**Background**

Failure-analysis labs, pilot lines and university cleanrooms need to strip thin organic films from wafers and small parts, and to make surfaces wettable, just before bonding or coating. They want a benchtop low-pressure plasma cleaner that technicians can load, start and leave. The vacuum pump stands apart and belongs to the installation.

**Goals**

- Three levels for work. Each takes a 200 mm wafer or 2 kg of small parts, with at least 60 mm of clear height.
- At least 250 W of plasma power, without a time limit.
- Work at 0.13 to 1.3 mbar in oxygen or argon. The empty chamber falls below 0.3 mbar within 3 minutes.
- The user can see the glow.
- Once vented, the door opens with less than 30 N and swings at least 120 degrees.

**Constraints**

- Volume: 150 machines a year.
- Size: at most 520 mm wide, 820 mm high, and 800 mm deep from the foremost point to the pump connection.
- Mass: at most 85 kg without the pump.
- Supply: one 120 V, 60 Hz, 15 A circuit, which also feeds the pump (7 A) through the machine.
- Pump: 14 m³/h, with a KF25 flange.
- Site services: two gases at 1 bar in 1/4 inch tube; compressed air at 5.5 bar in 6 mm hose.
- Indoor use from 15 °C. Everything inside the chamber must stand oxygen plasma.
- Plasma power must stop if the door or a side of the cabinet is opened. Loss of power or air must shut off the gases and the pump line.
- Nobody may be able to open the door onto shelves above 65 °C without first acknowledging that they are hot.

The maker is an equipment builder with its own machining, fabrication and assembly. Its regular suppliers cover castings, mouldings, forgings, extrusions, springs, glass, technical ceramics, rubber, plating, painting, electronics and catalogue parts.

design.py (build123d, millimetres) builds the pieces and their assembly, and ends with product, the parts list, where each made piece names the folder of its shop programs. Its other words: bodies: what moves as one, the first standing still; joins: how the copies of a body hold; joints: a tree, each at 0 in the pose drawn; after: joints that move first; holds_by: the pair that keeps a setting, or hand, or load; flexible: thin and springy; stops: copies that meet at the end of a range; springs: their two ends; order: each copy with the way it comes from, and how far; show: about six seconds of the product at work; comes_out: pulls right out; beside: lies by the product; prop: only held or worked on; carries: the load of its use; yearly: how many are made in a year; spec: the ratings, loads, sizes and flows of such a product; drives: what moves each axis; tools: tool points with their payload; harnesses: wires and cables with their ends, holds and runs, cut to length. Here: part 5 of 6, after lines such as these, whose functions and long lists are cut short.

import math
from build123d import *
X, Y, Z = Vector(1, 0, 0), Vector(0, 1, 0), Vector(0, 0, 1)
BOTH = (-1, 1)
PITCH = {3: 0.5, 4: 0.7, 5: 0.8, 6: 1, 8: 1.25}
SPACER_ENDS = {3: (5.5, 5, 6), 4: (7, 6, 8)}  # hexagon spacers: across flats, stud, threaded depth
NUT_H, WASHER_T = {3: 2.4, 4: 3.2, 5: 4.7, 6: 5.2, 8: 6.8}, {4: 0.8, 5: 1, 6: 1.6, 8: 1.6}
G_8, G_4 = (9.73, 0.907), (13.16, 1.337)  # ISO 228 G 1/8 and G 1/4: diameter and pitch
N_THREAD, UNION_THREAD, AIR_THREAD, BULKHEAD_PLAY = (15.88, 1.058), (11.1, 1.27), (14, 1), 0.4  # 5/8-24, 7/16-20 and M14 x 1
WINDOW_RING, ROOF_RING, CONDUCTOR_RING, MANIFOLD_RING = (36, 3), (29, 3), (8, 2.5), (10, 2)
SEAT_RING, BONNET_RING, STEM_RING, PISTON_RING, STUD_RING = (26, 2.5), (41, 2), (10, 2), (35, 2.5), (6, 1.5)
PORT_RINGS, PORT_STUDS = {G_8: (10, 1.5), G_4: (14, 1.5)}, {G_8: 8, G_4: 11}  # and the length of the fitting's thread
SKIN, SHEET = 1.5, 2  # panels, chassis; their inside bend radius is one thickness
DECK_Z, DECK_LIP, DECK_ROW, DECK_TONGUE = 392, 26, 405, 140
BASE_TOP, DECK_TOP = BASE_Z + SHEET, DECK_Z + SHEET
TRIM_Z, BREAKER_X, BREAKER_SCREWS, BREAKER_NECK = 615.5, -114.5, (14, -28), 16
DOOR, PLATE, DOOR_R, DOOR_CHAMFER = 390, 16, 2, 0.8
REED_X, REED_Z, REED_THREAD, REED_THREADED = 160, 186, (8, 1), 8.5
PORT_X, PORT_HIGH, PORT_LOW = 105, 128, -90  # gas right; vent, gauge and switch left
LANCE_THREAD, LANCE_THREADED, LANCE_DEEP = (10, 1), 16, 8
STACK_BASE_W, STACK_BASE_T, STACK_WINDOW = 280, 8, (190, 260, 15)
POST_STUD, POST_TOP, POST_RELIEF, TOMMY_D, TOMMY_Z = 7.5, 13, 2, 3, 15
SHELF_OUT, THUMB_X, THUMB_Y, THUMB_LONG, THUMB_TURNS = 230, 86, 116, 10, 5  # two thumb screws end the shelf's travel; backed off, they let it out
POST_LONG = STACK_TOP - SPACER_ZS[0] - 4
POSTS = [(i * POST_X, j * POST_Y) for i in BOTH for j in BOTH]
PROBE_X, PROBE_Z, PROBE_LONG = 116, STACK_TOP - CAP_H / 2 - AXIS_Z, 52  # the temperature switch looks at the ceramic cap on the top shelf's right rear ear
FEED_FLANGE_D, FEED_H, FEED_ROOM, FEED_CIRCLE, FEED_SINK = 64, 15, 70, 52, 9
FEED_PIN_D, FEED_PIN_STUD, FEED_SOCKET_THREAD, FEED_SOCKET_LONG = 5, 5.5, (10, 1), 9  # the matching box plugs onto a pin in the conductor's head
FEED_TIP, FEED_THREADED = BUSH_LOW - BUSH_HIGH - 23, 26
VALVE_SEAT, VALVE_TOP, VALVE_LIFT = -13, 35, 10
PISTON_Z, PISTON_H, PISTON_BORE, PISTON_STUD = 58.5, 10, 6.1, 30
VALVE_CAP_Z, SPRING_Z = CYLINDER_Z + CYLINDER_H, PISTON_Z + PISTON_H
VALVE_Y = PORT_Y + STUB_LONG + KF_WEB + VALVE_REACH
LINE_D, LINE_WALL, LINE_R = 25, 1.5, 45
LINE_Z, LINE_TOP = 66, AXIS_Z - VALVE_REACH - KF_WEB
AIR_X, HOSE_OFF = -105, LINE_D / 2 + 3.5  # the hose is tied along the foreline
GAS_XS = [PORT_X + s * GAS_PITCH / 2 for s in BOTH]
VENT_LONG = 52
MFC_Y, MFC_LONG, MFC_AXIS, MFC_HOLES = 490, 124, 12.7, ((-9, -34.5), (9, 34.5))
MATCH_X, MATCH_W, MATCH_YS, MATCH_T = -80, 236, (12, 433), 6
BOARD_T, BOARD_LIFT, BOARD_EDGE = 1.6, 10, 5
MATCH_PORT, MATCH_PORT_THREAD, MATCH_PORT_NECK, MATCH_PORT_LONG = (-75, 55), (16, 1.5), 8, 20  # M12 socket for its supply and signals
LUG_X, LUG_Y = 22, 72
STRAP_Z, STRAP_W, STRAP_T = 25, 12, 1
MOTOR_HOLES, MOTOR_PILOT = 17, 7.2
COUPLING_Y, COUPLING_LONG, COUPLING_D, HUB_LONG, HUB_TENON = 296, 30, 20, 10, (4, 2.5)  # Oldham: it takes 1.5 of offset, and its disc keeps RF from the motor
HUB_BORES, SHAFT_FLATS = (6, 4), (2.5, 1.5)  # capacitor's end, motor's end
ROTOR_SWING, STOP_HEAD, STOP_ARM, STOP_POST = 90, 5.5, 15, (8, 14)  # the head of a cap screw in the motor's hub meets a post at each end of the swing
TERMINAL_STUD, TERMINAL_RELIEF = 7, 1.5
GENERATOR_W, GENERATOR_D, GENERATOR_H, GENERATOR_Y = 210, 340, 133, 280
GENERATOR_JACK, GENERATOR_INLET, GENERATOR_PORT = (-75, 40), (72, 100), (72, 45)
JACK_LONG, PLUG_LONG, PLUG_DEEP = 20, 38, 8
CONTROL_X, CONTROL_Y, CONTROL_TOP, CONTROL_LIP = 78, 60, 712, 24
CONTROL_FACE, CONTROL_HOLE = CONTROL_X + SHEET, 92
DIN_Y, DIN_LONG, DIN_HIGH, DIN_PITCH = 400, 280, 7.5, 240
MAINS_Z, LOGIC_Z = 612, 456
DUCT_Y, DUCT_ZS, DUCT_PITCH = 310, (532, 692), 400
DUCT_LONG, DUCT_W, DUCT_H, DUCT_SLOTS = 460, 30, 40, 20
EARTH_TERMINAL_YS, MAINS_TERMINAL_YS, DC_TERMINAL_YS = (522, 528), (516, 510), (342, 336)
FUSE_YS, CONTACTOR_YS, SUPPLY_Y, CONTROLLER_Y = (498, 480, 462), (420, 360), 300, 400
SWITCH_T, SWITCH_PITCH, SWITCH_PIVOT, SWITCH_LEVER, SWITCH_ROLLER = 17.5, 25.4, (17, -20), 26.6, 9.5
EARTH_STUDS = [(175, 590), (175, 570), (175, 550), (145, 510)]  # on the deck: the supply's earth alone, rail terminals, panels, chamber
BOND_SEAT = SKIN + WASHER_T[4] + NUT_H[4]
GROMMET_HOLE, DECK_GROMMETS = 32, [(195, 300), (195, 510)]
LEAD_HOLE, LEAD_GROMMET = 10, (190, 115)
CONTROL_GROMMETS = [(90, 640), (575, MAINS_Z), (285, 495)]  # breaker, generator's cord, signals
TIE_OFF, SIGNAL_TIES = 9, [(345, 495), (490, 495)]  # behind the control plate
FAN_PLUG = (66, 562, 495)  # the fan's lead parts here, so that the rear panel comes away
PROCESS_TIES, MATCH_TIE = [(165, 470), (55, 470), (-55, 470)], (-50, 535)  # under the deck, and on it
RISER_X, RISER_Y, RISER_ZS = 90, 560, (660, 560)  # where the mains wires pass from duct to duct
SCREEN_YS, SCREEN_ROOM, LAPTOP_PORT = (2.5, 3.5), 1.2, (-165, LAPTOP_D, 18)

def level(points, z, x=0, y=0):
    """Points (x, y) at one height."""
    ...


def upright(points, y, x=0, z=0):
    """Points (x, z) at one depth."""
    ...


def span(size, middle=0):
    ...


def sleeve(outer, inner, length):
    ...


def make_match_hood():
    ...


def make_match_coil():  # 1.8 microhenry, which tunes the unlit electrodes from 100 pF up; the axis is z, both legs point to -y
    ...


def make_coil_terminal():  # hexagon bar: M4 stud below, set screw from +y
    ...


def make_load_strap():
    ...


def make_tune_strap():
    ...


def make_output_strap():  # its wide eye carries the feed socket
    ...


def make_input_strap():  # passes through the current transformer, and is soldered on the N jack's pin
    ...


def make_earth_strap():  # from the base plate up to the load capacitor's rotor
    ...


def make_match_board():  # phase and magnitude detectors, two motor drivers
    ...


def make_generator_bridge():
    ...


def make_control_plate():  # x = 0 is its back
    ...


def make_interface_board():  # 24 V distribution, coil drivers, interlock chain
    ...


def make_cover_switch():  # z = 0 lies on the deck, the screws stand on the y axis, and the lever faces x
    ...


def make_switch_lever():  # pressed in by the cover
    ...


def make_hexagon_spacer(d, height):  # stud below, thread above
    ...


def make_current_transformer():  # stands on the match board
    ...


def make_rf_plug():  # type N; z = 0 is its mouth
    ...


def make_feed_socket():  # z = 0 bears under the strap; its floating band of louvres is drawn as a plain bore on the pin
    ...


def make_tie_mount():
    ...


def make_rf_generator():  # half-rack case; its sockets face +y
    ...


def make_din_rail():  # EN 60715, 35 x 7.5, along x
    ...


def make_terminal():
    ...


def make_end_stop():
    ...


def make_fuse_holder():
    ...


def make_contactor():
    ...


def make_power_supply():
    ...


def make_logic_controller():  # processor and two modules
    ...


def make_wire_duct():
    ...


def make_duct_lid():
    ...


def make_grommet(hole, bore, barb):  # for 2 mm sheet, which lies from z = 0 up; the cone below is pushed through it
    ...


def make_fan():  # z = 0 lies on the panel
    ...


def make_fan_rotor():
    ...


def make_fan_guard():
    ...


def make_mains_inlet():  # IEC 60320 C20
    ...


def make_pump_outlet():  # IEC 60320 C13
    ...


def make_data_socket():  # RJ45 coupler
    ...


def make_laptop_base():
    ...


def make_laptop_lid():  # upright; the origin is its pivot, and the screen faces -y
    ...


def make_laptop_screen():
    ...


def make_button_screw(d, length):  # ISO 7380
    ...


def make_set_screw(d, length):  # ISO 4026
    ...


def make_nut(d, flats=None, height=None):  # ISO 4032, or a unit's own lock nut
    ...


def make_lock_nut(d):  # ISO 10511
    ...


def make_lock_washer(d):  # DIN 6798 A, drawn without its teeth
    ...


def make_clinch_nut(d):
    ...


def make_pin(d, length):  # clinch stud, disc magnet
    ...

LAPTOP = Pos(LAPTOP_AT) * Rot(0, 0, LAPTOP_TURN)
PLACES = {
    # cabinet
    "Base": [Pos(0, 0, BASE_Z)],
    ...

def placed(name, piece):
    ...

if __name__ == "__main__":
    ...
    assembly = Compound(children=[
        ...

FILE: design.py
        *placed("Input strap", make_input_strap()),  # Input strap
        *placed("Load strap", make_load_strap()),  # Load strap
        *placed("Tune strap", make_tune_strap()),  # Tune strap
        *placed("Output strap", make_output_strap()),  # Output strap
        *placed("Feed socket", make_feed_socket()),  # Feed socket
        *placed("Feed socket nut", make_nut(FEED_SOCKET_THREAD[0], 13, 4)),  # Feed socket nut
        *placed("Earth strap", make_earth_strap()),  # Earth strap
        *placed("Strap screw", make_button_screw(4, 6)),  # Strap screw
        *placed("Coil terminal", make_coil_terminal()),  # Coil terminal
        *placed("Coil screw", make_set_screw(4, 5)),  # Coil screw
        *placed("Match coil", make_match_coil()),  # Match coil
        *placed("Board spacer", make_hexagon_spacer(3, BOARD_LIFT)),  # Board spacer
        *placed("Match board", make_match_board()),  # Match board
        *placed("Match board screw", make_button_screw(3, 6)),  # Match board screw
        *placed("Current transformer", make_current_transformer()),  # Current transformer
        *placed("Match hood", make_match_hood()),  # Match hood
        *placed("Hood top screw", make_button_screw(4, 8)),  # Hood top screw
        *placed("Hood screw", make_button_screw(4, 6)),  # Hood screw
        *placed("Generator bridge", make_generator_bridge()),  # Generator bridge
        *placed("Bridge screw", make_button_screw(4, 8)),  # Bridge screw
        *placed("Bridge clinch nut", make_clinch_nut(4)),  # Bridge clinch nut
        *placed("RF generator", make_rf_generator()),  # RF generator
        *placed("RF plug", make_rf_plug()),  # RF plug
        *placed("Tie mount", make_tie_mount()),  # Tie mount
        *placed("Generator screw", make_button_screw(4, 8)),  # Generator screw
        *placed("Control plate", make_control_plate()),  # Control plate
        *placed("Control plate screw", make_button_screw(4, 8)),  # Control plate screw
        *placed("Rail clinch nut", make_clinch_nut(4)),  # Rail clinch nut
        *placed("DIN rail", make_din_rail()),  # DIN rail
        *placed("Wire duct", make_wire_duct()),  # Wire duct
        *placed("Duct lid", make_duct_lid()),  # Duct lid
        *placed("Rail screw", make_button_screw(4, 8)),  # Rail screw
        *placed("Earth terminal", make_terminal()),  # Earth terminal
        *placed("Terminal", make_terminal()),  # Terminal
        *placed("End stop", make_end_stop()),  # End stop
        *placed("Fuse holder", make_fuse_holder()),  # Fuse holder
        *placed("Contactor", make_contactor()),  # Contactor
        *placed("Power supply", make_power_supply()),  # Power supply
        *placed("Logic controller", make_logic_controller()),  # Logic controller
        *placed("Board standoff", sleeve(4.2, 3, BOARD_LIFT + SHEET)),  # Board standoff
        *placed("Interface board", make_interface_board()),  # Interface board
        *placed("Interface board screw", make_button_screw(3, 6)),  # Interface board screw
        *placed("Earth stud", make_pin(5, 20)),  # Earth stud
        *placed("Earth washer", make_lock_washer(5)),  # Earth washer
        *placed("Earth nut", make_nut(5)),  # Earth nut
        *placed("Bond stud", make_pin(4, 12)),  # Bond stud
        *placed("Bond washer", make_lock_washer(4)),  # Bond washer
        *placed("Bond nut", make_nut(4)),  # Bond nut
        *placed("Chamber stud", make_set_screw(5, 25)),  # Chamber stud
        *placed("Chamber bond washer", make_lock_washer(5)),  # Chamber bond washer
        *placed("Chamber bond nut", make_nut(5)),  # Chamber bond nut
        *placed("Grommet", make_grommet(GROMMET_HOLE, 25, 2)),  # Grommet
        *placed("Lead grommet", make_grommet(LEAD_HOLE, 6, 1)),  # Lead grommet
        *placed("Cover switch", make_cover_switch()),  # Cover switch
        *placed("Switch lever", make_switch_lever()),  # Switch lever
        *placed("Switch screw", make_button_screw(4, 25)),  # Switch screw
        *placed("Switch nut", make_lock_nut(4)),  # Switch nut
        *placed("Fan", make_fan()),  # Fan
        *placed("Fan rotor", make_fan_rotor()),  # Fan rotor
        *placed("Fan guard", make_fan_guard()),  # Fan guard
        *placed("Fan screw", make_button_screw(4, 35)),  # Fan screw
        *placed("Fan nut", make_lock_nut(4)),  # Fan nut
        *placed("Mains inlet", make_mains_inlet()),  # Mains inlet
        *placed("Pump outlet", make_pump_outlet()),  # Pump outlet
        *placed("Data socket", make_data_socket()),  # Data socket
        *placed("Socket screw", make_button_screw(3, 10)),  # Socket screw
        *placed("Socket nut", make_nut(3)),  # Socket nut
        *placed("Laptop base", make_laptop_base()),  # Laptop base
        *placed("Laptop lid", make_laptop_lid()),  # Laptop lid
        *placed("Laptop screen", make_laptop_screen()),  # Laptop screen
    ])


# ---------------------------------------------------------------- product

def each(*names):
    return [f"{name}-{k + 1}" for name in names for k in range(len(PLACES[name]))]


def male(d, pitch, low, high):
    return {"male": True, "d": d, "pitch": pitch, "from": [0, 0, low], "to": [0, 0, high]}


def port_thread(thread):
    return male(*thread, -PORT_STUDS[thread], 0)


def female(d, points, way, depth, pitch=None):
    return [{"male": False, "d": d, "pitch": pitch or PITCH[d], "from": list(p), "to": list(Vector(p) + way * depth)} for p in points]


def hub_threads(bore, *ways):
    return [female(3, [Z * HUB_LONG / 2 + way * bore / 2], way, (COUPLING_D - bore) / 2)[0] for way in ways]


def made(folder, material, finish, *threads):
    return {"folder": folder, "material": material, "finish": finish, **({"threads": list(threads)} if threads else {})}


def unit(name, finish, material, grams, *threads):
    return {"bought": name, "finish": finish, "material": material, "grams": grams, **({"threads": list(threads)} if threads else {})}


def std(name, finish="zinc steel"):
    return {"bought": name, "finish": finish}


def stainless(name):
    return {"bought": name, "finish": "stainless steel", "material": "stainless steel 316"}


def vented(length):
    return unit(f"vented socket cap screw M4 x {length}", "stainless steel", "stainless steel 316", round(0.8 + length / 12, 1), male(4, PITCH[4], -length, 0))


def hexagon_spacer(d, height, grams):
    _, stud, threaded = SPACER_ENDS[d]
    return unit(f"hexagon spacer M{d} x {height}, male to female", "nickel", "brass C360", grams, male(d, PITCH[d], -stud, 0), *female(d, [(0, 0, height)], -Z, threaded))


def variable_capacitor(name, rating, stator_grams, rotor_grams):
    bought = f"air variable capacitor {rating}"
    return {f"{name} end": unit(bought, "white ceramic", "ceramic steatite", 70),
            f"{name} stator": unit(bought, "aluminium", PLATE_ALLOY, stator_grams, *female(4, [(LUG_X, s * LUG_Y, STRAP_Z) for s in BOTH], -Z, 5)),
            f"{name} wiper": unit(bought, "brass", "phosphor bronze", 17, *female(4, [(-LUG_X, -LUG_Y, STRAP_Z)], -Z, 5)),
            f"{name} rotor": unit(bought, "aluminium", PLATE_ALLOY, rotor_grams)}


def o_ring(bore, cord):
    return {"bought": f"ORING {bore}x{cord}", "finish": "black rubber", "material": "rubber FKM"}


def joined(copies, other, how):
    return [[copy, other, how] for copy in copies]


def paired(first, second, how):
    return [[a, b, how] for a, b in zip(first, second)]


def put(copies, way=None, travel=30, *onward):
    """A step of the order; a piece's name stands for all of its copies, and onward are further moves outward."""
    names = copies if isinstance(copies, list) else each(copies) if copies in PLACES else [copies]
    if onward:
        return {"put": names, "path": [list(move) for move in (way * travel, *onward)]}
    return {"put": names, **({"from": list(way), "travel": travel} if way else {})}


def group(name, *steps):
    return {"group": name, "steps": list(steps)}


SHEET_ALLOY, PLATE_ALLOY, CABINET_PAINT = "aluminium 5052-H32", "aluminium 6061-T6", "#d8d7cc paint"
BREAKER, COMPUTER, FAN = "toggle circuit breaker switch, single pole, 15 A 250 V", "laptop computer 15.6 in with torque hinge", "fan 120 x 25 with brushless motor, 24 V 4 W"
GEAR_MOTOR = "gear motor 25 mm, 24 V 3 W, 378:1, 15 rpm 0.3 N m, with encoder"
TUNE_CAPACITOR, LOAD_CAPACITOR = variable_capacitor("Tune capacitor", "20 to 220 pF, 3.5 kV", 135, 95), variable_capacitor("Capacitor", "30 to 640 pF, 2 kV", 190, 130)
COUPLING = "insulating Oldham coupling 20 x 30, bores 6 and 4, 1.7 N m"
LIMIT_SWITCH = "limit switch with short roller lever and leads, 1.6 N, normally open, 24 V 5 A"
CHAMBER_WALLS, SPACERS, REAR_NUTS = each("Chamber floor", "Chamber side", "Chamber roof"), each("Shelf spacer"), each("Rear clinch nut")
MAINS_DEVICES = each("Earth terminal", "Fuse holder", "Contactor", "Power supply") + each("Terminal")[:2] + each("End stop")[:2]
LOGIC_DEVICES = each("Logic controller") + each("Terminal")[2:] + each("End stop")[2:]
CLAMPED = [(("Pump stub-1", "Pump stub-2"), ("Pump clamp-1", "Pump clamp jaw-1")), (("Pump stub-3", "Foreline flange-1"), ("Pump clamp-2", "Pump clamp jaw-2")),
           (("Gauge stub-1", "Vacuum gauge-1"), ("Gauge clamp-1", "Gauge clamp jaw-1"))]
TIES, TONGUES = each("Tie mount"), each("Cover tongue")
NUTS_OF = {wall: each("Wall clinch nut")[4 * k:4 * k + 4] for k, wall in enumerate(each("Match partition", "Match end wall", "Match front wall"))}
TRIMMERS, THUMBS = {"tune": 1, "load": 2}, ("left thumb screw", "right thumb screw")
COVER_WAYS = (-X, X, Z, Z)

# Supplies and loads
#   120 V 12 A: inlet, 15 A breaker (the only hand switch: it stops everything, and springs shut the valves), line terminal, three fuses
#     10 A: contactor 1, pump outlet (7 A)      6 A: contactor 2, generator (4.1 A)      2 A: 24 V supply (0.9 A)
#   24 V 2.5 A: supply, terminals 3 and 4, logic controller (0.2 A) and interface board, which serves
#     pilot valve (0.08 A), two gas valves (0.08 A), vent valve (0.25 A), two flow controllers (0.17 A), gauge (0.04 A), temperature switch (0.02 A), fan (0.17 A),
#     the coil of contactor 1, the coil of contactor 2 through both cover switches in series (0.13 A each),
#     and the match board with its two gear motors (0.13 A each)
#   RF interlock: on from the cover switches through door, vacuum and temperature switch (SAFE). It feeds the generator's interlock input, and
#     the board's RF_ON driver too; the generator and its fan stay powered between runs, and the controller reads SAFE, forward and reflected power.
#   Heat: 300 W without a time limit. The anodised shelves radiate to rails, buses and base, which pass it to the chamber (57 C) in the fan's air. The hottest,
#     the top shelf, reaches 45 to 65 C in 5 min and 70 to 115 C in 15 min, and settles at 125 to 185 C; the temperature switch reads it, and opens at 200 C.
#     By the same reading (SHELF) the controller turns the power down at a recipe's own limit, and keeps the vent shut, so that the vacuum holds the door,
#     until the shelves are under 65 C, or under 90 C once the user has acknowledged that they are hot
#   RF 300 W: generator, coaxial cable, matching network, feedthrough      Air 5.5 bar: rear union, hose, pilot valve
#   Earth: inlet, first deck stud; second stud, rail terminals (pump, generator, supply and its 0 V); third stud, both panels; fourth stud, the chamber
#     and the matching box on it; the covers by their screws on bare seats, and the door by the RF gasket


def end(copy, by, point, out, **more):
    return {"on": copy, "by": by, "at": list(point), "out": list(out), **more}


def inline(by, point, out, mate):
    """One half of a pair of plugs in mid cable."""
    return {"by": by, "at": list(point), "out": list(out), "row": list(X), "mates": mate}


def on(name, point, k=0):
    """A point of a piece, in the product."""
    return (PLACES[name][k] * Pos(point)).position


def lead(name, after, kind, d, first, last, length, *way, **holds):
    """A harness of one cable or hose."""
    return {"name": name, "after": after, "ends": {"a": first, "b": last}, "holds": holds, "runs": [["a", length, *way, "b"]],
            "cables": [{"kind": kind, "d": d, "from": "a", "to": "b"}]}


def dressed(*via):
    return {"via": list(via), "dressed": True}


def braided(*via):
    return {**dressed(*via), "cover": "grey braid"}


def stud_lug(k, out):
    """The ring lugs on one of the deck's earth studs."""
    return end(f"Earth stud-{k + 1}", "ring M5", (*EARTH_STUDS[k], DECK_TOP + NUT_H[5]), out, row=[0, 0, 1])


def mains_harness():
    """Each rail device is wired into the ducts above and below it; the ducts are linked at the rear."""
    duct_x, entry_x = CONTROL_FACE + DUCT_H / 2, CONTROL_FACE + DIN_HIGH + 13
    # device, its place on the rail, half its height, and its wires' length to the duct
    clamps = {"pe": ("Earth terminal-1", EARTH_TERMINAL_YS[0], 32, 44), "bond": ("Earth terminal-2", EARTH_TERMINAL_YS[1], 32, 45),
              "n": ("Terminal-1", MAINS_TERMINAL_YS[0], 32, 44), "l": ("Terminal-2", MAINS_TERMINAL_YS[1], 32, 47),
              **{f"f{k + 1}": (f"Fuse holder-{k + 1}", y, 39, 37) for k, y in enumerate(FUSE_YS)},
              **{f"k{k + 1}": (f"Contactor-{k + 1}", y, 29, 47) for k, y in enumerate(CONTACTOR_YS)}}
    ends, holds, runs = {}, {}, []
    for side, s, z, duct, riser_z, link in zip(("low", "high"), BOTH, DUCT_ZS, each("Wire duct"), RISER_ZS[::-1], (61, 64)):
        slots = set()
        for name, (copy, y, half, length) in clamps.items():
            slot = math.floor(y / DUCT_SLOTS + 0.5) * DUCT_SLOTS
            ends[f"{name}_{side}"] = end(copy, "ferrule", (entry_x, y, MAINS_Z + s * half), Z * s, row=[1, 0, 0], pitch=8)
            runs.append(dressed(f"{name}_{side}", length, [duct_x, slot, z - s * (DUCT_W / 2 + 7)], f"{side}{slot}"))
            slots.add(slot)
        holds.update({f"{side}{y}": {"at": [duct_x, y, z], "along": [0, 1, 0]} for y in slots})
        holds[side] = {"tie": f"Tie mount-{RISER_ZS.index(riser_z) + 1}", "at": [RISER_X, RISER_Y, riser_z], "along": [0, 0, 1]}
        row = sorted(slots)
        runs += [{"via": [f"{side}{a}", b - a, f"{side}{b}"], "in": duct} for a, b in zip(row, row[1:])]
        runs.append(dressed(f"{side}{row[-1]}", link, [duct_x - 4, RISER_Y - 6, z - s * 4], side))
    tabs = dict(row=[1, 0, 0], pitch=10)
    ends.update(inlet=end("Mains inlet-1", "spade 6.3", on("Mains inlet", (0, 0, -54)), -Y, after="@rear", **tabs),
                outlet=end("Pump outlet-1", "spade 6.3", on("Pump outlet", (0, 0, -31)), -Y, after="@rear", **tabs),
                breaker=end("Breaker-1", "spade 6.3", on("Breaker", (0, sum(BREAKER_SCREWS) / 2, -57)), Y, row=[0, 0, -1], pitch=32),
                supply=end("Power supply-1", "ferrule", on("Power supply", (0, -45, 76)), -Z, row=[0, 1, 0], pitch=7.5),
                generator=end("RF generator-1", "C13", on("RF generator", *upright([GENERATOR_INLET], GENERATOR_D / 2 + 3)), Y, row=[1, 0, 0]),
                zero=end("Power supply-1", "ferrule", on("Power supply", (11.25, 45, 76)), Z),
                stud=stud_lug(0, -X), onward=stud_lug(1, -X), bonds=stud_lug(2, -X),
                front=end("Bond stud-1", "ring M4", on("Bond stud", (0, 0, BOND_SEAT)), -X, row=[0, 1, 0]),
                rear=end("Bond stud-2", "ring M4", on("Bond stud", (0, 0, BOND_SEAT), 1), Z, row=[0, -1, 0], after="@rear"))
    holds["panel"] = breakout((50, *CONTROL_GROMMETS[0]), X)
    holds["fork"] = breakout((RISER_X + 14, RISER_Y, MAINS_Z - 20), Z)
    holds["studs"] = breakout((112, RISER_Y, 460), Z)
    runs += [dressed("high", 70, "fork"), dressed("fork", 39, "low"),
             dressed("inlet", 121, [165, 522, 655], [135, 535, 635], "fork"), dressed("outlet", 90, [165, 545, 600], [135, 545, 598], "fork"),
             dressed("generator", 191, [0, 560, 635], [40, 575, MAINS_Z], [90, 575, MAINS_Z], "fork"),
             *(dressed(name, length, [135, y, 408], "studs") for name, length, (_, y) in zip(("stud", "onward", "bonds"), (96, 88, 88), EARTH_STUDS)), dressed("studs", 132, "fork"),
             dressed("zero", 118, [150, 318, 668], [112, 320, 667], [duct_x + 2, 320, 677], [duct_x, 322, DUCT_ZS[1] - 4], "high360"),
             dressed("supply", 140, [150, SUPPLY_Y, 556], [112, SUPPLY_Y, 557], [duct_x + 2, SUPPLY_Y, 547], [duct_x, SUPPLY_Y + 2, 532], "low360"),
             dressed("rear", 78, [132, 595, 565], "fork"), dressed("front", 128, [15, 20, 620], [15, 75, 638], "panel"),
             dressed("breaker", 183, [-100, 90, 620], [-40, *CONTROL_GROMMETS[0]], "panel"),
             {**dressed("panel", 350, [88, *CONTROL_GROMMETS[0]], [duct_x, 98, 660], [duct_x, 100, DUCT_ZS[1]], "high360"), "in": "Wire duct-2"}]
    wires = [("L", "inlet.1", "breaker.1", "AWG14 black", 12), ("L1", "breaker.2", "l_high.1", "AWG14 black", 12),
             ("L1", "l_high.2", "f1_high.1", "AWG14 black", 7), ("L1", "l_low.1", "f2_low.1", "AWG14 black", 4.1), ("L1", "l_low.2", "f3_low.1", "AWG14 black", 0.9),
             ("L_PUMP", "f1_low.1", "k1_low.1", "AWG16 black", 7), ("PUMP", "k1_high.1", "outlet.1", "AWG16 black", 7),
             ("L_RF", "f2_high.1", "k2_high.1", "AWG18 black", 4.1), ("RF", "k2_low.1", "generator.1", "AWG18 black", 4.1), ("L_DC", "f3_high.1", "supply.1", "AWG18 black", 0.9),
             ("N", "inlet.3", "n_high.1", "AWG14 white", 12), ("N", "n_high.2", "outlet.3", "AWG16 white", 7),
             ("N", "n_low.1", "generator.2", "AWG18 white", 4.1), ("N", "n_low.2", "supply.2", "AWG18 white", 0.9),
             ("PE", "inlet.2", "stud.1", "AWG14 green-yellow"), ("PE", "onward.1", "pe_low.1", "AWG14 green-yellow"), ("PE", "pe_high.1", "outlet.2", "AWG16 green-yellow"),
             ("PE", "pe_high.2", "generator.3", "AWG18 green-yellow"), ("PE", "bond_low.1", "supply.3", "AWG18 green-yellow"), ("0V>PE", "zero.1", "bond_high.1", "AWG18 blue"),
             ("PE", "bonds.1", "front.1", "AWG14 green-yellow"), ("PE", "bonds.1", "rear.1", "AWG14 green-yellow")]
    return {"name": "Mains", "after": "Control plate screw-1", "ends": ends, "holds": holds, "runs": runs, "wires": wires}


def header(board, number, **more):
    return {"board": f"{board} board-1", "ref": f"J{number}", **more}


def io_plugs(*numbers):
    return {f"J{k}": header("Interface", k) for k in numbers}


def cores(first, start, last, nets, amps=0.02, pins=None, size="AWG24"):
    """Wires from pin start of first onward, to the pins of last in turn."""
    colours = {"+24V": "red", "0V": "blue"}
    return [(net, f"{first}.{start + k}", f"{last}.{pins[k] if pins else k + 1}", f"{size} {colours.get(net, 'grey')}", amps) for k, net in enumerate(nets.split())]


def screened(first, start, last, nets, amps, pins):
    """The same as a cable, whose screen is clamped in the metal hood of the plug at last."""
    rows = zip(nets.split(), pins, ("brown", "white", "green", "yellow", "grey", "pink"))
    return {"kind": f"{len(pins)}x0.14 screened cable", "d": {3: 4, 4: 4.4, 5: 4.7, 6: 5}[len(pins)], "from": first, "to": last,
            "cores": [[net, str(start + k), str(pin), colour, amps] for k, (net, pin, colour) in enumerate(rows)]}


def dc_terminals(side):
    return {name: end(f"Terminal-{k + 1}", "ferrule", on("Terminal", (0, side * 32, 13), k), Z * side, row=[1, 0, 0], pitch=8) for name, k in (("plus", 2), ("minus", 3))}


def tie(k, along):
    return {"tie": TIES[k], "at": list(on("Tie mount", (0, 0, TIE_OFF), k)), "along": list(along)}


def breakout(point, along):
    return {"at": list(point), "along": list(along)}


M12_PINS = [1, 3, 2, 4, 5]  # A-coded: 24 V on pin 1 and 0 V on pin 3, then the signals

HARNESSES = [
    mains_harness(),
    {"name": "Chamber bond", "after": "Control plate screw-1",
     "ends": {"stud": stud_lug(3, X), "chamber": end("Chamber stud-1", "ring M5", on("Chamber bond nut", (0, 0, NUT_H[5])), Z, row=[0, 1, 0])},
     "runs": [dressed("stud", 238, [182, 510, 405], [188, 511, 385], [182, 480, 352], [160, 385, 325], "chamber")], "wires": [("PE", "stud.1", "chamber.1", "AWG14 green-yellow")]},
    {"name": "24 V", "after": "Control plate screw-1",
     "ends": {"supply": end("Power supply-1", "ferrule", on("Power supply", (0, 45, 76)), Z, row=[0, 1, 0], pitch=7.5),
              "logic": end("Logic controller-1", "ferrule", on("Logic controller", (-40, 42.5, 50)), Z, row=[0, 1, 0], pitch=5),
              **dc_terminals(1)},
     "holds": {"above": breakout((118, 339, 507), X)},
     "runs": [dressed("supply", 291, [163, 300, 680], [160, 266, 680], [150, 266, 520], [140, 320, 507], "above"), dressed("above", 26, "plus"),
              dressed("above", 26, "minus"), dressed("above", 37, [137, 350, 512], "logic")],
     "wires": [*cores("supply", 1, "plus", "+24V", 2, size="AWG18 600 V"), *cores("supply", 2, "minus", "0V", 2, size="AWG18 600 V"),
               *cores("logic", 1, "plus", "+24V", 0.2, [2], "AWG20 600 V"), *cores("logic", 2, "minus", "0V", 0.2, [2], "AWG20 600 V")]},
    {"name": "Board supply", "after": "Control plate screw-1", "ends": {**io_plugs(1), **dc_terminals(-1)}, "holds": {"below": breakout((104, 318, 407), Y)},
     "runs": [dressed("J1", 108, [118, 232, 428], [108, 280, 412], "below"), dressed("below", 29, "plus"), dressed("below", 24, "minus")],
     "wires": [("24V_IN", "J1.1", "plus.1", "AWG22 red", 1.8)] + cores("J1", 3, "minus", "0V", 1.8, size="AWG22")},
    # these wires spread over the controller's three terminal strips, and are drawn to the middle one
    {"name": "Logic", "after": "Control plate screw-1",
     "ends": {**io_plugs(2), "logic": end("Logic controller-1", "ferrule", on("Logic controller", (-13.5, 0, 78)), X, row=[0, 0, 1], pitch=4)},
     "runs": [braided("J2", 263, [135, 205, LOGIC_Z], [195, 300, LOGIC_Z], [208, 380, LOGIC_Z], "logic")],
     "wires": cores("J2", 1, "logic", "PUMP_ON RF_ENABLE VACUUM_ON VENT_ON GAS1_ON GAS2_ON RF_CALL TUNED SAFE AQ1 AQ2 AQ3 AI1 AI2 AI3 AI4 AI5 AI6")},
    {"name": "Contactor coils", "after": "Control plate screw-1",
     "ends": {**io_plugs(3), **{f"k{k + 1}": end(f"Contactor-{k + 1}", "ferrule", on("Contactor", (-18, -29, 24), k), -Z, row=[1, 0, 0], pitch=8) for k in (0, 1)}},
     "holds": {"duct": breakout((112, 340, DUCT_ZS[0]), Y)},
     "runs": [dressed("J3", 261, [114, 120, 504], [112, 120, DUCT_ZS[0]], "duct"), dressed("duct", 47, [112, 340, 554], "k2"),
              dressed("duct", 103, [112, 400, DUCT_ZS[0]], [112, 400, 554], "k1")],
     "wires": cores("J3", 1, "k1", "+24V PUMP_COIL", 0.13, size="AWG22 600 V") + cores("J3", 3, "k2", "COVER_ON RF_COIL", 0.13, size="AWG22 600 V")},
    {"name": "Interlocks", "after": "Control plate screw-1",
     "ends": {"J4": header("Interface", 4, fitted_in_place=True), "door": end("Door switch-1", "lead", on("Door switch", (0, 0, 42)), Y),
              "cover": end("Cover switch-1", "lead", on("Cover switch", (-5, -24.5, SWITCH_T / 2)), Y)},
     "holds": {"fork": breakout((140, 105, 428), X)},
     "runs": [dressed("J4", 39, "fork"), dressed("fork", 95, [158, 95, 420], [160, 60, 405], "door"),
              dressed("fork", 113, [180, 112, 424], [*LEAD_GROMMET, 405], [*LEAD_GROMMET, 383], "cover")],
     "wires": cores("J4", 1, "door", "COVER_ON DOOR_SHUT", 0.03) + cores("J4", 5, "cover", "+24V RIGHT_ON", 0.16)},
    {"name": "RF control", "after": "Control plate screw-1",
     "ends": {**io_plugs(5), "match": end("Match socket-1", "M12 4", on("Match socket", (0, 0, MATCH_PORT_LONG)), Y),
              "generator": end("RF generator-1", "D-sub 15", on("RF generator", *upright([GENERATOR_PORT], GENERATOR_D / 2 + 1)), Y, row=[1, 0, 0]),
              "fan": inline("JST SM 2", FAN_PLUG, -Y, "Fan lead.plug")},
     "holds": {"t1": tie(2, Y), "t2": tie(3, Y), "t3": tie(7, X), "fork": breakout((CONTROL_X - TIE_OFF, 520, 495), Y)},
     "runs": [braided("J5", 221, [148, 203, 497], [148, 272, 495], [CONTROL_X, *CONTROL_GROMMETS[2]], "t1", 145, "t2", 30, "fork"),
              dressed("fork", 215, [40, 570, 525], [5, 565, 575], "generator"), dressed("fork", 30, "fan"),
              dressed("fork", 196, [64, 556, 475], [30, MATCH_TIE[1], 408], "t3", 155, [-135, 535, 420], [-155, 505, 456], "match")],
     "wires": cores("J5", 11, "fan", "+24V 0V", 0.17),
     "cables": [screened("J5", 1, "match", "+24V 0V RF_ON TUNED", 0.35, M12_PINS[:4]), screened("J5", 5, "generator", "SAFE RF_ON RF_SET REFLECTED FORWARD 0V", 0.02, [1, 2, 3, 4, 5, 6])]},
    {"name": "Fan lead", "after": "Rear screw-1", "ends": {"fan": end("Fan-1", "lead", on("Fan", (60, -30, 12)), X), "plug": inline("JST SM 2", FAN_PLUG, Y, "RF control.fan")},
     "runs": [dressed("fan", 154, [25, 596, 585], [60, 592, 515], "plug")], "wires": cores("plug", 1, "fan", "+24V 0V", 0.17)},
    {"name": "Match supply", "after": "Match wall screw-4", "ends": {"board": header("Match", 1), "socket": end("Match socket-1", "lead", on("Match socket", (0, 0, -4)), -Y)},
     "runs": [dressed("socket", 55, [-152, 396, 454], "board")], "wires": cores("board", 1, "socket", "+24V 0V RF_ON TUNED", 0.35, M12_PINS)},
    {"name": "Process", "after": "Control plate screw-1",
     "ends": {**io_plugs(6, 7, 8, 9),
              **{f"gas{k + 1}": end(f"Gas valve-{k + 1}", "lead", on("Gas valve", (0, 0, 44), k), Y) for k in (0, 1)},
              **{f"flow{k + 1}": end(f"Flow controller-{k + 1}", "D-sub 9", on("Flow controller", (0, 13, 2 * MFC_AXIS + 83), k),
                                     Z, row=[0, 1, 0], keyed="labelled by gas") for k in (0, 1)},
              "pilot": end("Pilot valve-1", "lead", on("Pilot valve", (0, 40, 13)), Z), "vent": end("Vent valve-1", "lead", on("Vent valve", (32, 0, 48)), Y),
              "gauge": end("Vacuum gauge-1", "D-sub 9", on("Vacuum gauge", (0, 0, 89)), Y, row=[1, 0, 0]),
              "switch": end("Vacuum switch-1", "spade 6.3", on("Vacuum switch", (0, 0, 53)), Y, row=[1, 0, 0], pitch=14),
              "heat": end("Temperature switch-1", "M12 5", on("Temperature switch", (0, 0, PROBE_LONG)), Y),
              "cover": end("Cover switch-2", "lead", on("Cover switch", (-5, -24.5, SWITCH_T / 2), 1), -Y)},
     "holds": {"board": breakout((155, 240, 418), Y), "t1": tie(4, X), "t2": tie(5, X), "t3": tie(6, X),
               "gas": breakout((135, 470, 381), X), "flows": breakout((100, 490, 290), Z), "middle": breakout((0, 470, 381), X),
               "left": breakout((-PORT_X, 480, 335), Z), "sensors": breakout((-PORT_X, 550, 255), Z)},
     "runs": [dressed("J6", 72, [135, 208, 417], "board"), dressed("J7", 120, [138, 163, 417], "board"), dressed("J8", 148, [142, 138, 417], "board"), dressed("J9", 94, [136, 187, 417], "board"),
              braided("board", 277, [178, 278, 413], [*DECK_GROMMETS[0], DECK_Z], [203, 340, 372], [203, 435, 380],
                      "t1", 30, "gas", 80, "t2", 55, "middle", 55, "t3", 79, [-92, 472, 368], "left"),
              dressed("middle", 71, "pilot"), braided("gas", 113, [102, 474, 360], "flows"),
              dressed("gas", 94, [GAS_XS[0], 452, 342], "gas1"), dressed("gas", 67, [GAS_XS[1], 452, 342], "gas2"), dressed("flows", 91, "flow1"), dressed("flows", 96, "flow2"),
              dressed("left", 94, [-PORT_X, 450, 301], "vent"), braided("left", 118, "sensors"), dressed("sensors", 65, [-PORT_X, 540, 228], "gauge"),
              dressed("sensors", 219, [-PORT_X, 552, 190], [-PORT_X, 470, 128], "switch"),
              dressed("gas", 165, [128, 496, 350], [PROBE_X + 4, 505, 272], "heat"), dressed("left", 150, [-140, 478, 322], [-192, 478, 378], "cover")],
     "wires": [*cores("J6", 1, "pilot", "+24V VACUUM_COIL", 0.08), *cores("J6", 3, "vent", "+24V VENT_COIL", 0.25),
               *cores("J6", 5, "gas1", "+24V GAS1_COIL", 0.08), *cores("J6", 7, "gas2", "+24V GAS2_COIL", 0.08), *cores("J8", 6, "cover", "RIGHT_ON COVER_ON", 0.16),
               ("DOOR_SHUT", "J8.4", "switch.1", "AWG22 grey", 0.03), ("PUMPED", "J8.5", "switch.2", "AWG22 grey", 0.03)],
     "cables": [screened("J7", 1, "flow1", "+24V 0V SET1 FLOW1", 0.17, [7, 4, 3, 2]), screened("J7", 5, "flow2", "+24V 0V SET2 FLOW2", 0.17, [7, 4, 3, 2]),
                screened("J8", 1, "gauge", "+24V 0V PRESSURE", 0.04, [3, 4, 5]), screened("J9", 1, "heat", "+24V 0V SHELF PUMPED SAFE", 0.03, M12_PINS)]},
    *({"name": f"{name.title()} motor", "after": "Match wall screw-4",
       "ends": {"board": header("Match", k + 1, keyed=f"labelled {name}"), "motor": end(f"Gear motor-{k}", "lead", on("Gear motor", (0, 0, 66), k - 1), Y)},
       "runs": [{**dressed("motor", 79, [MATCH_X + s * 46, 413, 453], [MATCH_X + s * 22, 410, 455], [MATCH_X + s * 18, 394, 449], "board"), "cover": "sleeve"}],
       "wires": cores("board", 1, "motor", f"M{k}A M{k}B +5V 0V ENC{k}A ENC{k}B", 0.13, size="AWG26")} for (name, k), s in zip(TRIMMERS.items(), BOTH)),
    lead("RF cable", "RF plug-1", "coax", 5, end("RF generator-1", "BNC", on("RF plug", (0, 0, PLUG_LONG)), Y, drawn="RF plug-1"),
         end("RF jack-1", "BNC", on("RF plug", (0, 0, PLUG_LONG), 1), Y, drawn="RF plug-2"), 300, [-125, 548, 555], [-45, 540, 462]),
    lead("Air hose", "Rear screw-1", "PU hose 6x4", 6, end("Air union-1", "fitting", on("Air union", (0, 0, -22)), -Y),
         end("Pilot valve-1", "fitting", on("Pilot valve", (0, -28, 12)), -Z), 130, "low", 100, [-12, 472, 82], "high", 135, [0, 468, 168],
         low={"tie": "Foreline-1", "at": [-HOSE_OFF, 520, LINE_Z], "along": [0, 1, 0]},
         high={"tie": "Foreline-1", "at": [0, VALVE_Y + HOSE_OFF, LINE_Z + LINE_R + 5], "along": [0, 0, 1]}),
    lead("Controller data cable", "Rear screw-1", "Cat6", 5, end("Logic controller-1", "RJ45", on("Logic controller", (40, -20, 71)), X),
         end("Data socket-1", "RJ45", on("Data socket", (0, 0, -32)), -Y), 425, [208, 470, 436], [198, 505, 415], [*DECK_GROMMETS[1], 370], [180, 500, 190]),
    # a patch cord that lies on the bench, so that the laptop can be moved
    lead("Laptop data cable", "Laptop base-1", "Cat6", 5, end("Data socket-1", "RJ45", on("Data socket", (0, 0, 3)), Y),
         end("Laptop base-1", "RJ45", on("Laptop base", LAPTOP_PORT), LAPTOP.y_axis.direction), 670, [190, 685, 90], [260, 680, 10], [320, 580, 4], [290, 380, 4]),
]

product = {
    "name": "Benchtop plasma cleaner",
    "yearly": 150,
    "pieces": {
        "Base": made("base", "galvanised steel DX51D", "zinc steel"),
        "Rubber foot": unit("rubber foot 38 x 19 with M6 stud", "black rubber", "rubber", 30, male(6, 1, 0, 10)),
        "Foot clinch nut": std("CLINCH M6"),
        "Chamber clinch nut": std("CLINCH M6"),
        "Base clinch nut": std("CLINCH M4"),
        "Deck": made("deck", "galvanised steel DX51D", "zinc steel"),
        "Deck clinch nut": std("CLINCH M4"),
        "Deck pillar": made("deck_pillar", PLATE_ALLOY, "aluminium"),
        "Pillar screw": std("ISO4762 M6x16"),
        "Front panel": made("front_panel", SHEET_ALLOY, CABINET_PAINT),
        "Front stud": std("STUD M4x10", CABINET_PAINT),
        "Front nut": std("ISO4032 M4"),
        "Rear panel": made("rear_panel", SHEET_ALLOY, CABINET_PAINT),
        "Rear clinch nut": std("CLINCH M4"),
        "Rear screw": std("ISO7380 M4x8"),
        "Left cover": made("left_cover", SHEET_ALLOY, CABINET_PAINT),
        "Right cover": made("right_cover", SHEET_ALLOY, CABINET_PAINT),
        "Top cover": made("top_cover", SHEET_ALLOY, CABINET_PAINT),
        "Cover tongue": made("cover_tongue", SHEET_ALLOY, CABINET_PAINT),
        "Cover clinch nut": std("CLINCH M4"),
        "Cover screw": std("ISO7380 M4x8"),
        "Nameplate": made("nameplate", SHEET_ALLOY, "white paint"),
        "Nameplate rivet": std("RIVET 2x4.5"),
        "State label": made("state_label", "PET", "white plastic"),
        "Power label": made("power_label", "PET", "white plastic"),
        "Breaker": unit(BREAKER, "black plastic", "bakelite", 65, *female(4, [(0, y, -SKIN) for y in BREAKER_SCREWS], -Z, 6)),
        "Breaker toggle": unit(BREAKER, "white plastic", "PA6", 2),
        "Breaker screw": std("ISO7380 M4x6"),
        "Chamber floor": made("chamber_floor", PLATE_ALLOY, "aluminium"),
        "Chamber side": made("chamber_side", PLATE_ALLOY, "aluminium"),
        "Chamber roof": made("chamber_roof", PLATE_ALLOY, "aluminium"),
        "Chamber back": made("chamber_back", PLATE_ALLOY, "aluminium", *female(LANCE_THREAD[0], [(PORT_X, -PLATE, PORT_HIGH)], Y, LANCE_DEEP + 1.5, LANCE_THREAD[1])),
        "Chamber flange": made("chamber_flange", PLATE_ALLOY, "aluminium"),
        "Chamber foot": made("chamber_foot", PLATE_ALLOY, "aluminium"),
        "Chamber bolt": std("ISO4762 M6x12"),
        "Pump stub": made("pump_stub", PLATE_ALLOY, "aluminium"),
        "Gauge stub": made("gauge_stub", PLATE_ALLOY, "aluminium"),
        "Port screen": made("port_screen", "stainless steel 304", "stainless steel"),
        "Port screen screw": vented(8),
        "Door seal": unit("O-ring 405 x 5.33 FKM", "black rubber", "rubber FKM", 53),
        "RF gasket": unit("conductive silicone O-ring 428 x 3", "grey rubber", "silicone", 19),
        "Door switch": unit("reed switch M8 x 1, 24 V 0.5 A, with lead", "stainless steel", "stainless steel 304", 15, male(*REED_THREAD, -7, 38)),
        "Door switch nut": stainless("ISO4035 M8x1"),
        "Door": made("door", PLATE_ALLOY, "#f1f0ec paint"),
        "Window seal": o_ring(*WINDOW_RING),
        "Window": made("window", "borosilicate glass 3.3", "clear"),
        "Window cushion": made("window_cushion", "PTFE", "white plastic"),
        "Window screen": made("window_screen", "stainless steel 304", "blackened steel"),
        "Viewport ring": made("viewport_ring", PLATE_ALLOY, "#a3a392 paint"),
        "Viewport screw": std("ISO4762 M6x20", "blackened steel"),
        "Handle": unit("bridge handle 109 x 38, holes 94 apart", "black plastic", "PA6-GF30", 35),
        "Handle screw": std("ISO4762 M6x20", "blackened steel"),
        "Door magnet": std("MAGNET 10x5"),
        "Catch magnet": std("MAGNET 10x5"),
        "Flange leaf": made("flange_leaf", "aluminium 7075-T6", "aluminium"),
        "Door leaf": made("door_leaf", "aluminium 7075-T6", "aluminium"),
        "Hinge washer": {**std("ISO7089 M4", "bronze"), "material": "phosphor bronze"},
        "Hinge pin": made("hinge_pin", "phosphor bronze", "bronze"),
        "Hinge clip": std("DIN6799 3.2"),
        "Flange leaf screw": std("ISO7380 M4x12", "blackened steel"),
        "Door leaf screw": std("ISO4762 M4x12", "blackened steel"),
        "Stack base": made("stack_base", PLATE_ALLOY, "aluminium", *female(6, level(POSTS, 0), Z, STACK_BASE_T)),
        "Stack screw": vented(14),
        "Stack locating screw": vented(6),
        "Stack post": made("stack_post", "stainless steel 316", "stainless steel", male(6, 1, -POST_STUD, -POST_RELIEF), male(6, 1, POST_LONG + POST_RELIEF, POST_LONG + POST_TOP)),
        "Shelf spacer": made("shelf_spacer", "ceramic Al2O3", "white ceramic"),
        "Spacer cap": made("spacer_cap", "ceramic Al2O3", "white ceramic"),
        "Post washer": stainless("ISO7089 M6"),
        "Post disc spring": unit("disc spring DIN 2093 B 12.5", "stainless steel", "stainless spring steel 301", 0.4),
        "Post nut": stainless("ISO4032 M6"),
        "RF shelf": made("rf_shelf", SHEET_ALLOY, "aluminium"),
        "Shelf rail": made("shelf_rail", PLATE_ALLOY, "aluminium"),
        "Shelf stop screw": stainless("ISO7380 M3x12"),
        "Shelf contact": {**made("shelf_contact", "stainless spring steel 301", "stainless steel"), "flexible": True},
        "Shelf contact screw": stainless("ISO7380 M3x16"),
        "Shelf contact nut": stainless("ISO4032 M3"),
        "Out stop": made("out_stop", SHEET_ALLOY, "aluminium"),
        "Out stop screw": stainless("ISO7380 M3x10"),
        "Ground shelf": made("ground_shelf", SHEET_ALLOY, "aluminium"),
        "Thumb screw": unit("knurled thumb screw DIN 653 M4 x 10", "stainless steel", "stainless steel 303", 6.5, male(4, PITCH[4], -THUMB_LONG, 0)),
        "Wafer": {**unit("silicon wafer 200 mm", "chrome", "silicon", 53), "prop": True},
        "RF bus": made("rf_bus", SHEET_ALLOY, "aluminium"),
        "Feed strap": made("feed_strap", SHEET_ALLOY, "aluminium"),
        "RF bus screw": stainless("ISO4762 M4x12"),

        "RF bus nut": stainless("ISO4032 M4"),
        "Ground bus": made("ground_bus", SHEET_ALLOY, "aluminium"),
        "Ground bus screw": vented(10),
        "Floor screw": vented(18),
        "Insulator seal": o_ring(*ROOF_RING),
        "Feed insulator": made("feed_insulator", "ceramic Al2O3", "white ceramic"),
        "Feed flange": made("feed_flange", PLATE_ALLOY, "aluminium"),
        "Feed flange screw": stainless("ISO4762 M4x12"),
        "Conductor seal": o_ring(*CONDUCTOR_RING),
        "Feed conductor": made("feed_conductor", PLATE_ALLOY, "aluminium", male(8, 1.25, FEED_TIP, FEED_TIP + FEED_THREADED)),
        "Feed pin": unit("RF contact pin 5 mm with M4 stud, silvered", "silver", "brass C360", 6, male(4, PITCH[4], -FEED_PIN_STUD, 0)),
        "Return gasket": {**unit("spiral RF gasket 35 x 2.5, stainless strip", "stainless steel", "stainless spring steel 301", 0.7), "flexible": True},
        "Feed washer": stainless("ISO7089 M8"),
        "Feed disc spring": unit("disc spring DIN 2093 B 16", "stainless steel", "stainless spring steel 301", 0.7),
        "Feed nut": stainless("ISO4032 M8"),
        "Valve body": made("valve_body", PLATE_ALLOY, "aluminium"),
        "Valve poppet": made("valve_poppet", "stainless steel 316L", "stainless steel", male(6, 1, SPRING_Z - VALVE_SEAT, PISTON_Z + PISTON_STUD - VALVE_SEAT)),
        "Seat seal": o_ring(*SEAT_RING),
        "Seal retainer": made("seal_retainer", "stainless steel 316L", "stainless steel"),
        "Retainer washer": unit("serrated lock washer M4, stainless", "stainless steel", "stainless spring steel 301", 0.2),
        "Retainer screw": vented(8),
        "Valve bellows": made("valve_bellows", "stainless steel 316L", "stainless steel"),
        "Bonnet seal": o_ring(*BONNET_RING),
        "Valve bonnet": made("valve_bonnet", "stainless steel 316L", "stainless steel"),
        "Stem seal": o_ring(*STEM_RING),
        "Valve cylinder": made("valve_cylinder", PLATE_ALLOY, "aluminium"),
        "Valve piston": made("valve_piston", "brass C360", "brass"),
        "Piston seal": o_ring(*PISTON_RING),
        "Piston bore seal": o_ring(*STUD_RING),
        "Piston washer": stainless("ISO7089 M6"),
        "Piston nut": stainless("ISO7040 M6"),
        "Valve spring": made("valve_spring", "spring steel", "steel"),
        "Valve cap": made("valve_cap", PLATE_ALLOY, "aluminium"),
        "Valve screw": stainless("ISO4762 M4x80"),
        "Pilot valve": unit("3/2 solenoid pilot valve 24 V 2 W, M5 banjo, push-in 6", "black plastic", "PBT-GF30", 55, male(5, 0.8, -5, 0)),
        "Foreline": made("foreline", "stainless steel 304", "stainless steel"),
        "Foreline flange": made("foreline_flange", "stainless steel 304", "stainless steel"),
        "Pump centring ring": unit("KF25 centring ring", "stainless steel", "stainless steel 304", 8),
        "Pump line seal": o_ring(28, 5),
        "Pump clamp": unit("KF25 clamp with wing screw", "aluminium", "aluminium A380", 38),
        "Pump clamp jaw": unit("KF25 clamp with wing screw", "aluminium", "aluminium A380", 27),
        "Pipe saddle": made("pipe_saddle", "acetal (POM)", "black plastic"),
        "Saddle cap": made("saddle_cap", "acetal (POM)", "black plastic"),
        "Saddle screw": std("ISO4762 M4x70"),
        "Gauge centring ring": unit("KF16 centring ring", "stainless steel", "stainless steel 304", 3),
        "Gauge seal": o_ring(18, 5),
        "Gauge clamp": unit("KF16 clamp with wing screw", "aluminium", "aluminium A380", 30),
        "Gauge clamp jaw": unit("KF16 clamp with wing screw", "aluminium", "aluminium A380", 20),
        "Vacuum gauge": unit("Pirani gauge KF16, 24 V 1 W, output 0 to 10 V", "#35507a paint", "stainless steel 304", 120),
        "Vacuum switch": unit("vacuum switch G1/8, 24 V 1 A, closes under 100 mbar", "stainless steel", "stainless steel 316", 90, port_thread(G_8)),
        "Temperature switch": unit("infrared temperature switch G1/8, vacuum tight, 24 V 0.5 W, relay 1 A opens over 200 C, output 0 to 10 V, M12",
                                   "stainless steel", "stainless steel 316", 60, port_thread(G_8)),
        "Port seal": o_ring(*PORT_RINGS[G_8]),
        "Vent valve": unit("2/2 solenoid valve 24 V 6 W, normally closed, G1/4, FKM", "stainless steel", "stainless steel 316", 260,
                           port_thread(G_4), *female(G_4[0], [(0, 0, VENT_LONG)], -Z, PORT_STUDS[G_4], G_4[1])),
        "Vent seal": o_ring(*PORT_RINGS[G_4]),
        "Vent filter": unit("sintered filter G1/4", "bronze", "sintered bronze", 20, male(*G_4, -8, 0)),
        "Gas lance": made("gas_lance", PLATE_ALLOY, "aluminium", male(*LANCE_THREAD, 0, LANCE_THREADED)),
        "Lance nut": stainless("ISO4035 M10x1"),
        "Lance stay": made("lance_stay", SHEET_ALLOY, "aluminium"),
        "Lance stay screw": vented(8),
        "Gas plug": stainless("ISO4762 M6x8"),
        "Gallery plug": unit("hexagon plug G1/8", "stainless steel", "stainless steel 316", 15, port_thread(G_8)),
        "Manifold seal": o_ring(*MANIFOLD_RING),
        "Gas manifold": made("gas_manifold", PLATE_ALLOY, "aluminium"),
        "Manifold screw": stainless("ISO4762 M5x30"),
        "Gas valve": unit("2/2 manifold solenoid valve 24 V 2 W, normally closed, with FKM seals", "stainless steel", "stainless steel 316", 85),
        "Gas valve screw": stainless("ISO4762 M3x16"),
        "Tube fitting": unit("compression fitting 1/4 in tube to G1/8", "stainless steel", "stainless steel 316", 28, port_thread(G_8)),
        "Gas riser": made("gas_riser", "stainless steel 316L", "stainless steel"),
        "Gas bracket": made("gas_bracket", SHEET_ALLOY, "aluminium"),
        "Gas bracket screw": std("ISO7380 M4x8"),
        "Flow controller": unit("mass flow controller 500 sccm, 24 V 4 W, 1/4 in compression", "stainless steel",
                                "stainless steel 316L", 600, *female(4, level(MFC_HOLES, 0), Z, 7.5)),
        "Flow controller screw": std("ISO7380 M4x8"),
        "Gas inlet tube": made("gas_inlet_tube", "stainless steel 316L", "stainless steel"),
        "Gas union": unit("bulkhead compression union 1/4 in", "stainless steel", "stainless steel 316", 50, male(*UNION_THREAD, 0, 22)),
        "Gas union nut": unit("lock nut 7/16-20", "stainless steel", "stainless steel 316", 4, *female(UNION_THREAD[0], [(0, 0, 0)], Z, 4, UNION_THREAD[1])),
        "Gas inlet nut": unit("compression nut 1/4 in with ferrules", "stainless steel", "stainless steel 316", 10, *female(UNION_THREAD[0], [(0, 0, 0)], Z, 8, UNION_THREAD[1])),
        "Air union": unit("bulkhead push-in union 6 mm", "nickel", "brass C360", 25, male(*AIR_THREAD, -18, 0)),
        "Air union nut": unit("lock nut M14 x 1", "nickel", "brass C360", 3, *female(AIR_THREAD[0], [(0, 0, 0)], Z, 4, AIR_THREAD[1])),
        "Match leg": hexagon_spacer(4, FEED_H, 5),
        "Match base": made("match_base", PLATE_ALLOY, "aluminium"),
        "Match stud": stainless("ISO4026 M4x30"),
        "Match washer": unit("serrated lock washer M4", "zinc steel", "spring steel", 0.3),
        "Match nut": std("ISO4032 M4"),
        **TUNE_CAPACITOR,
        **LOAD_CAPACITOR,
        "Capacitor screw": stainless("ISO4762 M4x10"),
        "Capacitor hub": unit(COUPLING, "aluminium", PLATE_ALLOY, 8, *hub_threads(HUB_BORES[0], X)),
        "Coupling disc": unit(COUPLING, "#b9a684 plastic", "PEEK", 3.5),
        "Motor hub": unit(COUPLING, "aluminium", PLATE_ALLOY, 8, *hub_threads(HUB_BORES[1], X, Y)),
        "Coupling screw": stainless("ISO4026 M3x8"),
        "Rotor stop screw": stainless("ISO4762 M3x12"),
        "Match front wall": made("match_front_wall", SHEET_ALLOY, "aluminium"),
        "Match partition": made("match_partition", SHEET_ALLOY, "aluminium"),
        "Rotor stop post": unit("round spacer M3 x 14, female", "nickel", "brass C360", 5, *female(3, [(0, 0, 0)], Z, STOP_POST[1])),
        "Stop post screw": std("ISO7380 M3x8"),
        "Gear motor": unit(GEAR_MOTOR, "zinc steel", "mild steel S235", 105, *female(3, [(x, 0, 0) for x in span(MOTOR_HOLES)], Z, 6)),
        "Motor shaft": unit(GEAR_MOTOR, "steel", "steel C45", 3),
        "Motor screw": std("ISO7380 M3x6"),
        "Match end wall": made("match_end_wall", SHEET_ALLOY, "aluminium"),
        "Match wall screw": std("ISO7380 M4x6"),
        "Wall clinch nut": std("CLINCH M4"),
        "RF jack": unit("bulkhead N jack 50 ohm", "nickel", "brass C360", 32, male(*N_THREAD, 0, 18.5)),
        "RF jack nut": unit("lock nut 5/8-24", "nickel", "brass C360", 3, *female(N_THREAD[0], [(0, 0, 0)], Z, 3, N_THREAD[1])),
        "Match socket": unit("M12 panel connector, 4 pins, 60 V 4 A, with leads", "nickel", "brass C360", 20, male(*MATCH_PORT_THREAD, 0, MATCH_PORT_NECK)),
        "Match socket nut": unit("lock nut M16 x 1.5", "nickel", "brass C360", 3, *female(MATCH_PORT_THREAD[0], [(0, 0, 0)], Z, 3, MATCH_PORT_THREAD[1])),
        "Standoff insulator": unit("steatite standoff insulator 25 high, M4", "white ceramic", "ceramic steatite", 10, male(4, 0.7, -5, 0), *female(4, [(0, 0, STRAP_Z)], -Z, 8)),
        "Fixed capacitor": unit("ceramic doorknob capacitor 390 pF 5 kV, M4", "#b5482a paint", "ceramic steatite", 40, male(4, 0.7, -5, 0), *female(4, [(0, 0, STRAP_Z)], -Z, 8)),
        "Input strap": made("input_strap", "copper", "silver"),
        "Load strap": made("load_strap", "copper", "silver"),
        "Tune strap": made("tune_strap", "copper", "silver"),
        "Output strap": made("output_strap", "copper", "silver"),
        "Feed socket": unit("louvred RF contact for a 5 mm pin, 30 A, floats 0.5, silvered", "silver", "brass C360", 7, male(*FEED_SOCKET_THREAD, 0, FEED_SOCKET_LONG)),
        "Feed socket nut": unit("lock nut M10 x 1", "silver", "brass C360", 2, *female(FEED_SOCKET_THREAD[0], [(0, 0, 0)], Z, 4, FEED_SOCKET_THREAD[1])),
        "Earth strap": made("earth_strap", "copper", "silver"),
        "Strap screw": stainless("ISO7380 M4x6"),
        "Coil terminal": made("coil_terminal", "brass C360", "silver", male(4, 0.7, -TERMINAL_STUD, -TERMINAL_RELIEF)),
        "Coil screw": stainless("ISO4026 M4x5"),
        "Match coil": made("match_coil", "copper", "silver"),
        "Board spacer": hexagon_spacer(3, BOARD_LIFT, 2),
        "Match board": made("match_board", "FR4", "green plastic"),
        "Match board screw": std("ISO7380 M3x6"),
        "Current transformer": unit("RF current transformer 30:1, ferrite ring 21 mm", "dark grey plastic", "ferrite NiZn", 10),
        "Match hood": made("match_hood", SHEET_ALLOY, "aluminium"),
        "Hood top screw": std("ISO7380 M4x8"),
        "Hood screw": std("ISO7380 M4x6"),
        "Generator bridge": made("generator_bridge", SHEET_ALLOY, "aluminium"),
        "Bridge screw": std("ISO7380 M4x8"),
        "Bridge clinch nut": std("CLINCH M4"),
        "RF generator": unit("RF generator 13.56 MHz, 300 W out, 120 V 490 W in, air cooled, with thermal cut-out", "#3a3d42 paint", SHEET_ALLOY, 6500,
                             {**female(N_THREAD[0], upright([GENERATOR_JACK], GENERATOR_D / 2), Y, 18.5, N_THREAD[1])[0], "male": True}),
        "RF plug": unit("N plug for 5 mm coaxial cable", "nickel", "brass C360", 30, *female(N_THREAD[0], [(0, 0, 0)], Z, PLUG_DEEP, N_THREAD[1])),
        "Tie mount": unit("adhesive cable tie mount 19 x 19", "white plastic", "PA6", 1),
        "Generator screw": std("ISO7380 M4x8"),
        "Control plate": made("control_plate", SHEET_ALLOY, "aluminium"),
        "Control plate screw": std("ISO7380 M4x8"),
        "Rail clinch nut": std("CLINCH M4"),
        "DIN rail": unit("DIN rail 35 x 7.5, 280 long", "zinc steel", "galvanised steel DX51D", 100),
        "Wire duct": unit("slotted wire duct 30 x 40, 460 long", "grey plastic", "PVC", 80),
        "Duct lid": unit("lid for wire duct 30, 460 long", "grey plastic", "PVC", 30),
        "Rail screw": std("ISO7380 M4x8"),
        "Earth terminal": unit("rail earth terminal 2.5 mm2, four screw clamps", "#7fb02c plastic", "PA6 V0", 14),
        "Terminal": unit("rail terminal 2.5 mm2 24 A, four screw clamps", "grey plastic", "PA6 V0", 10),
        "End stop": unit("rail end stop", "dark grey plastic", "PA6 V0", 8),
        "Fuse holder": unit("rail fuse holder with time-lag fuse 10 x 38, 250 V, one each of 10 A, 6 A and 2 A", "white plastic", "PA6 V0", 60),
        "Contactor": unit("miniature contactor 12 A 250 V, coil 24 V 3 W with diode", "dark grey plastic", "PA6 V0", 220),
        "Power supply": unit("rail power supply 120 V to 24 V, 60 W", "#35507a plastic", "PC V0", 330),
        "Logic controller": unit("logic controller 24 V 5 W with 24 V transistor outputs and 0 to 10 V analogue modules", "#2e3033 plastic", "PC-ABS V0", 380),
        "Board standoff": std("STANDOFF M3x12"),
        "Interface board": made("interface_board", "FR4", "green plastic"),
        "Interface board screw": std("ISO7380 M3x6"),
        "Earth stud": std("STUD M5x20"),
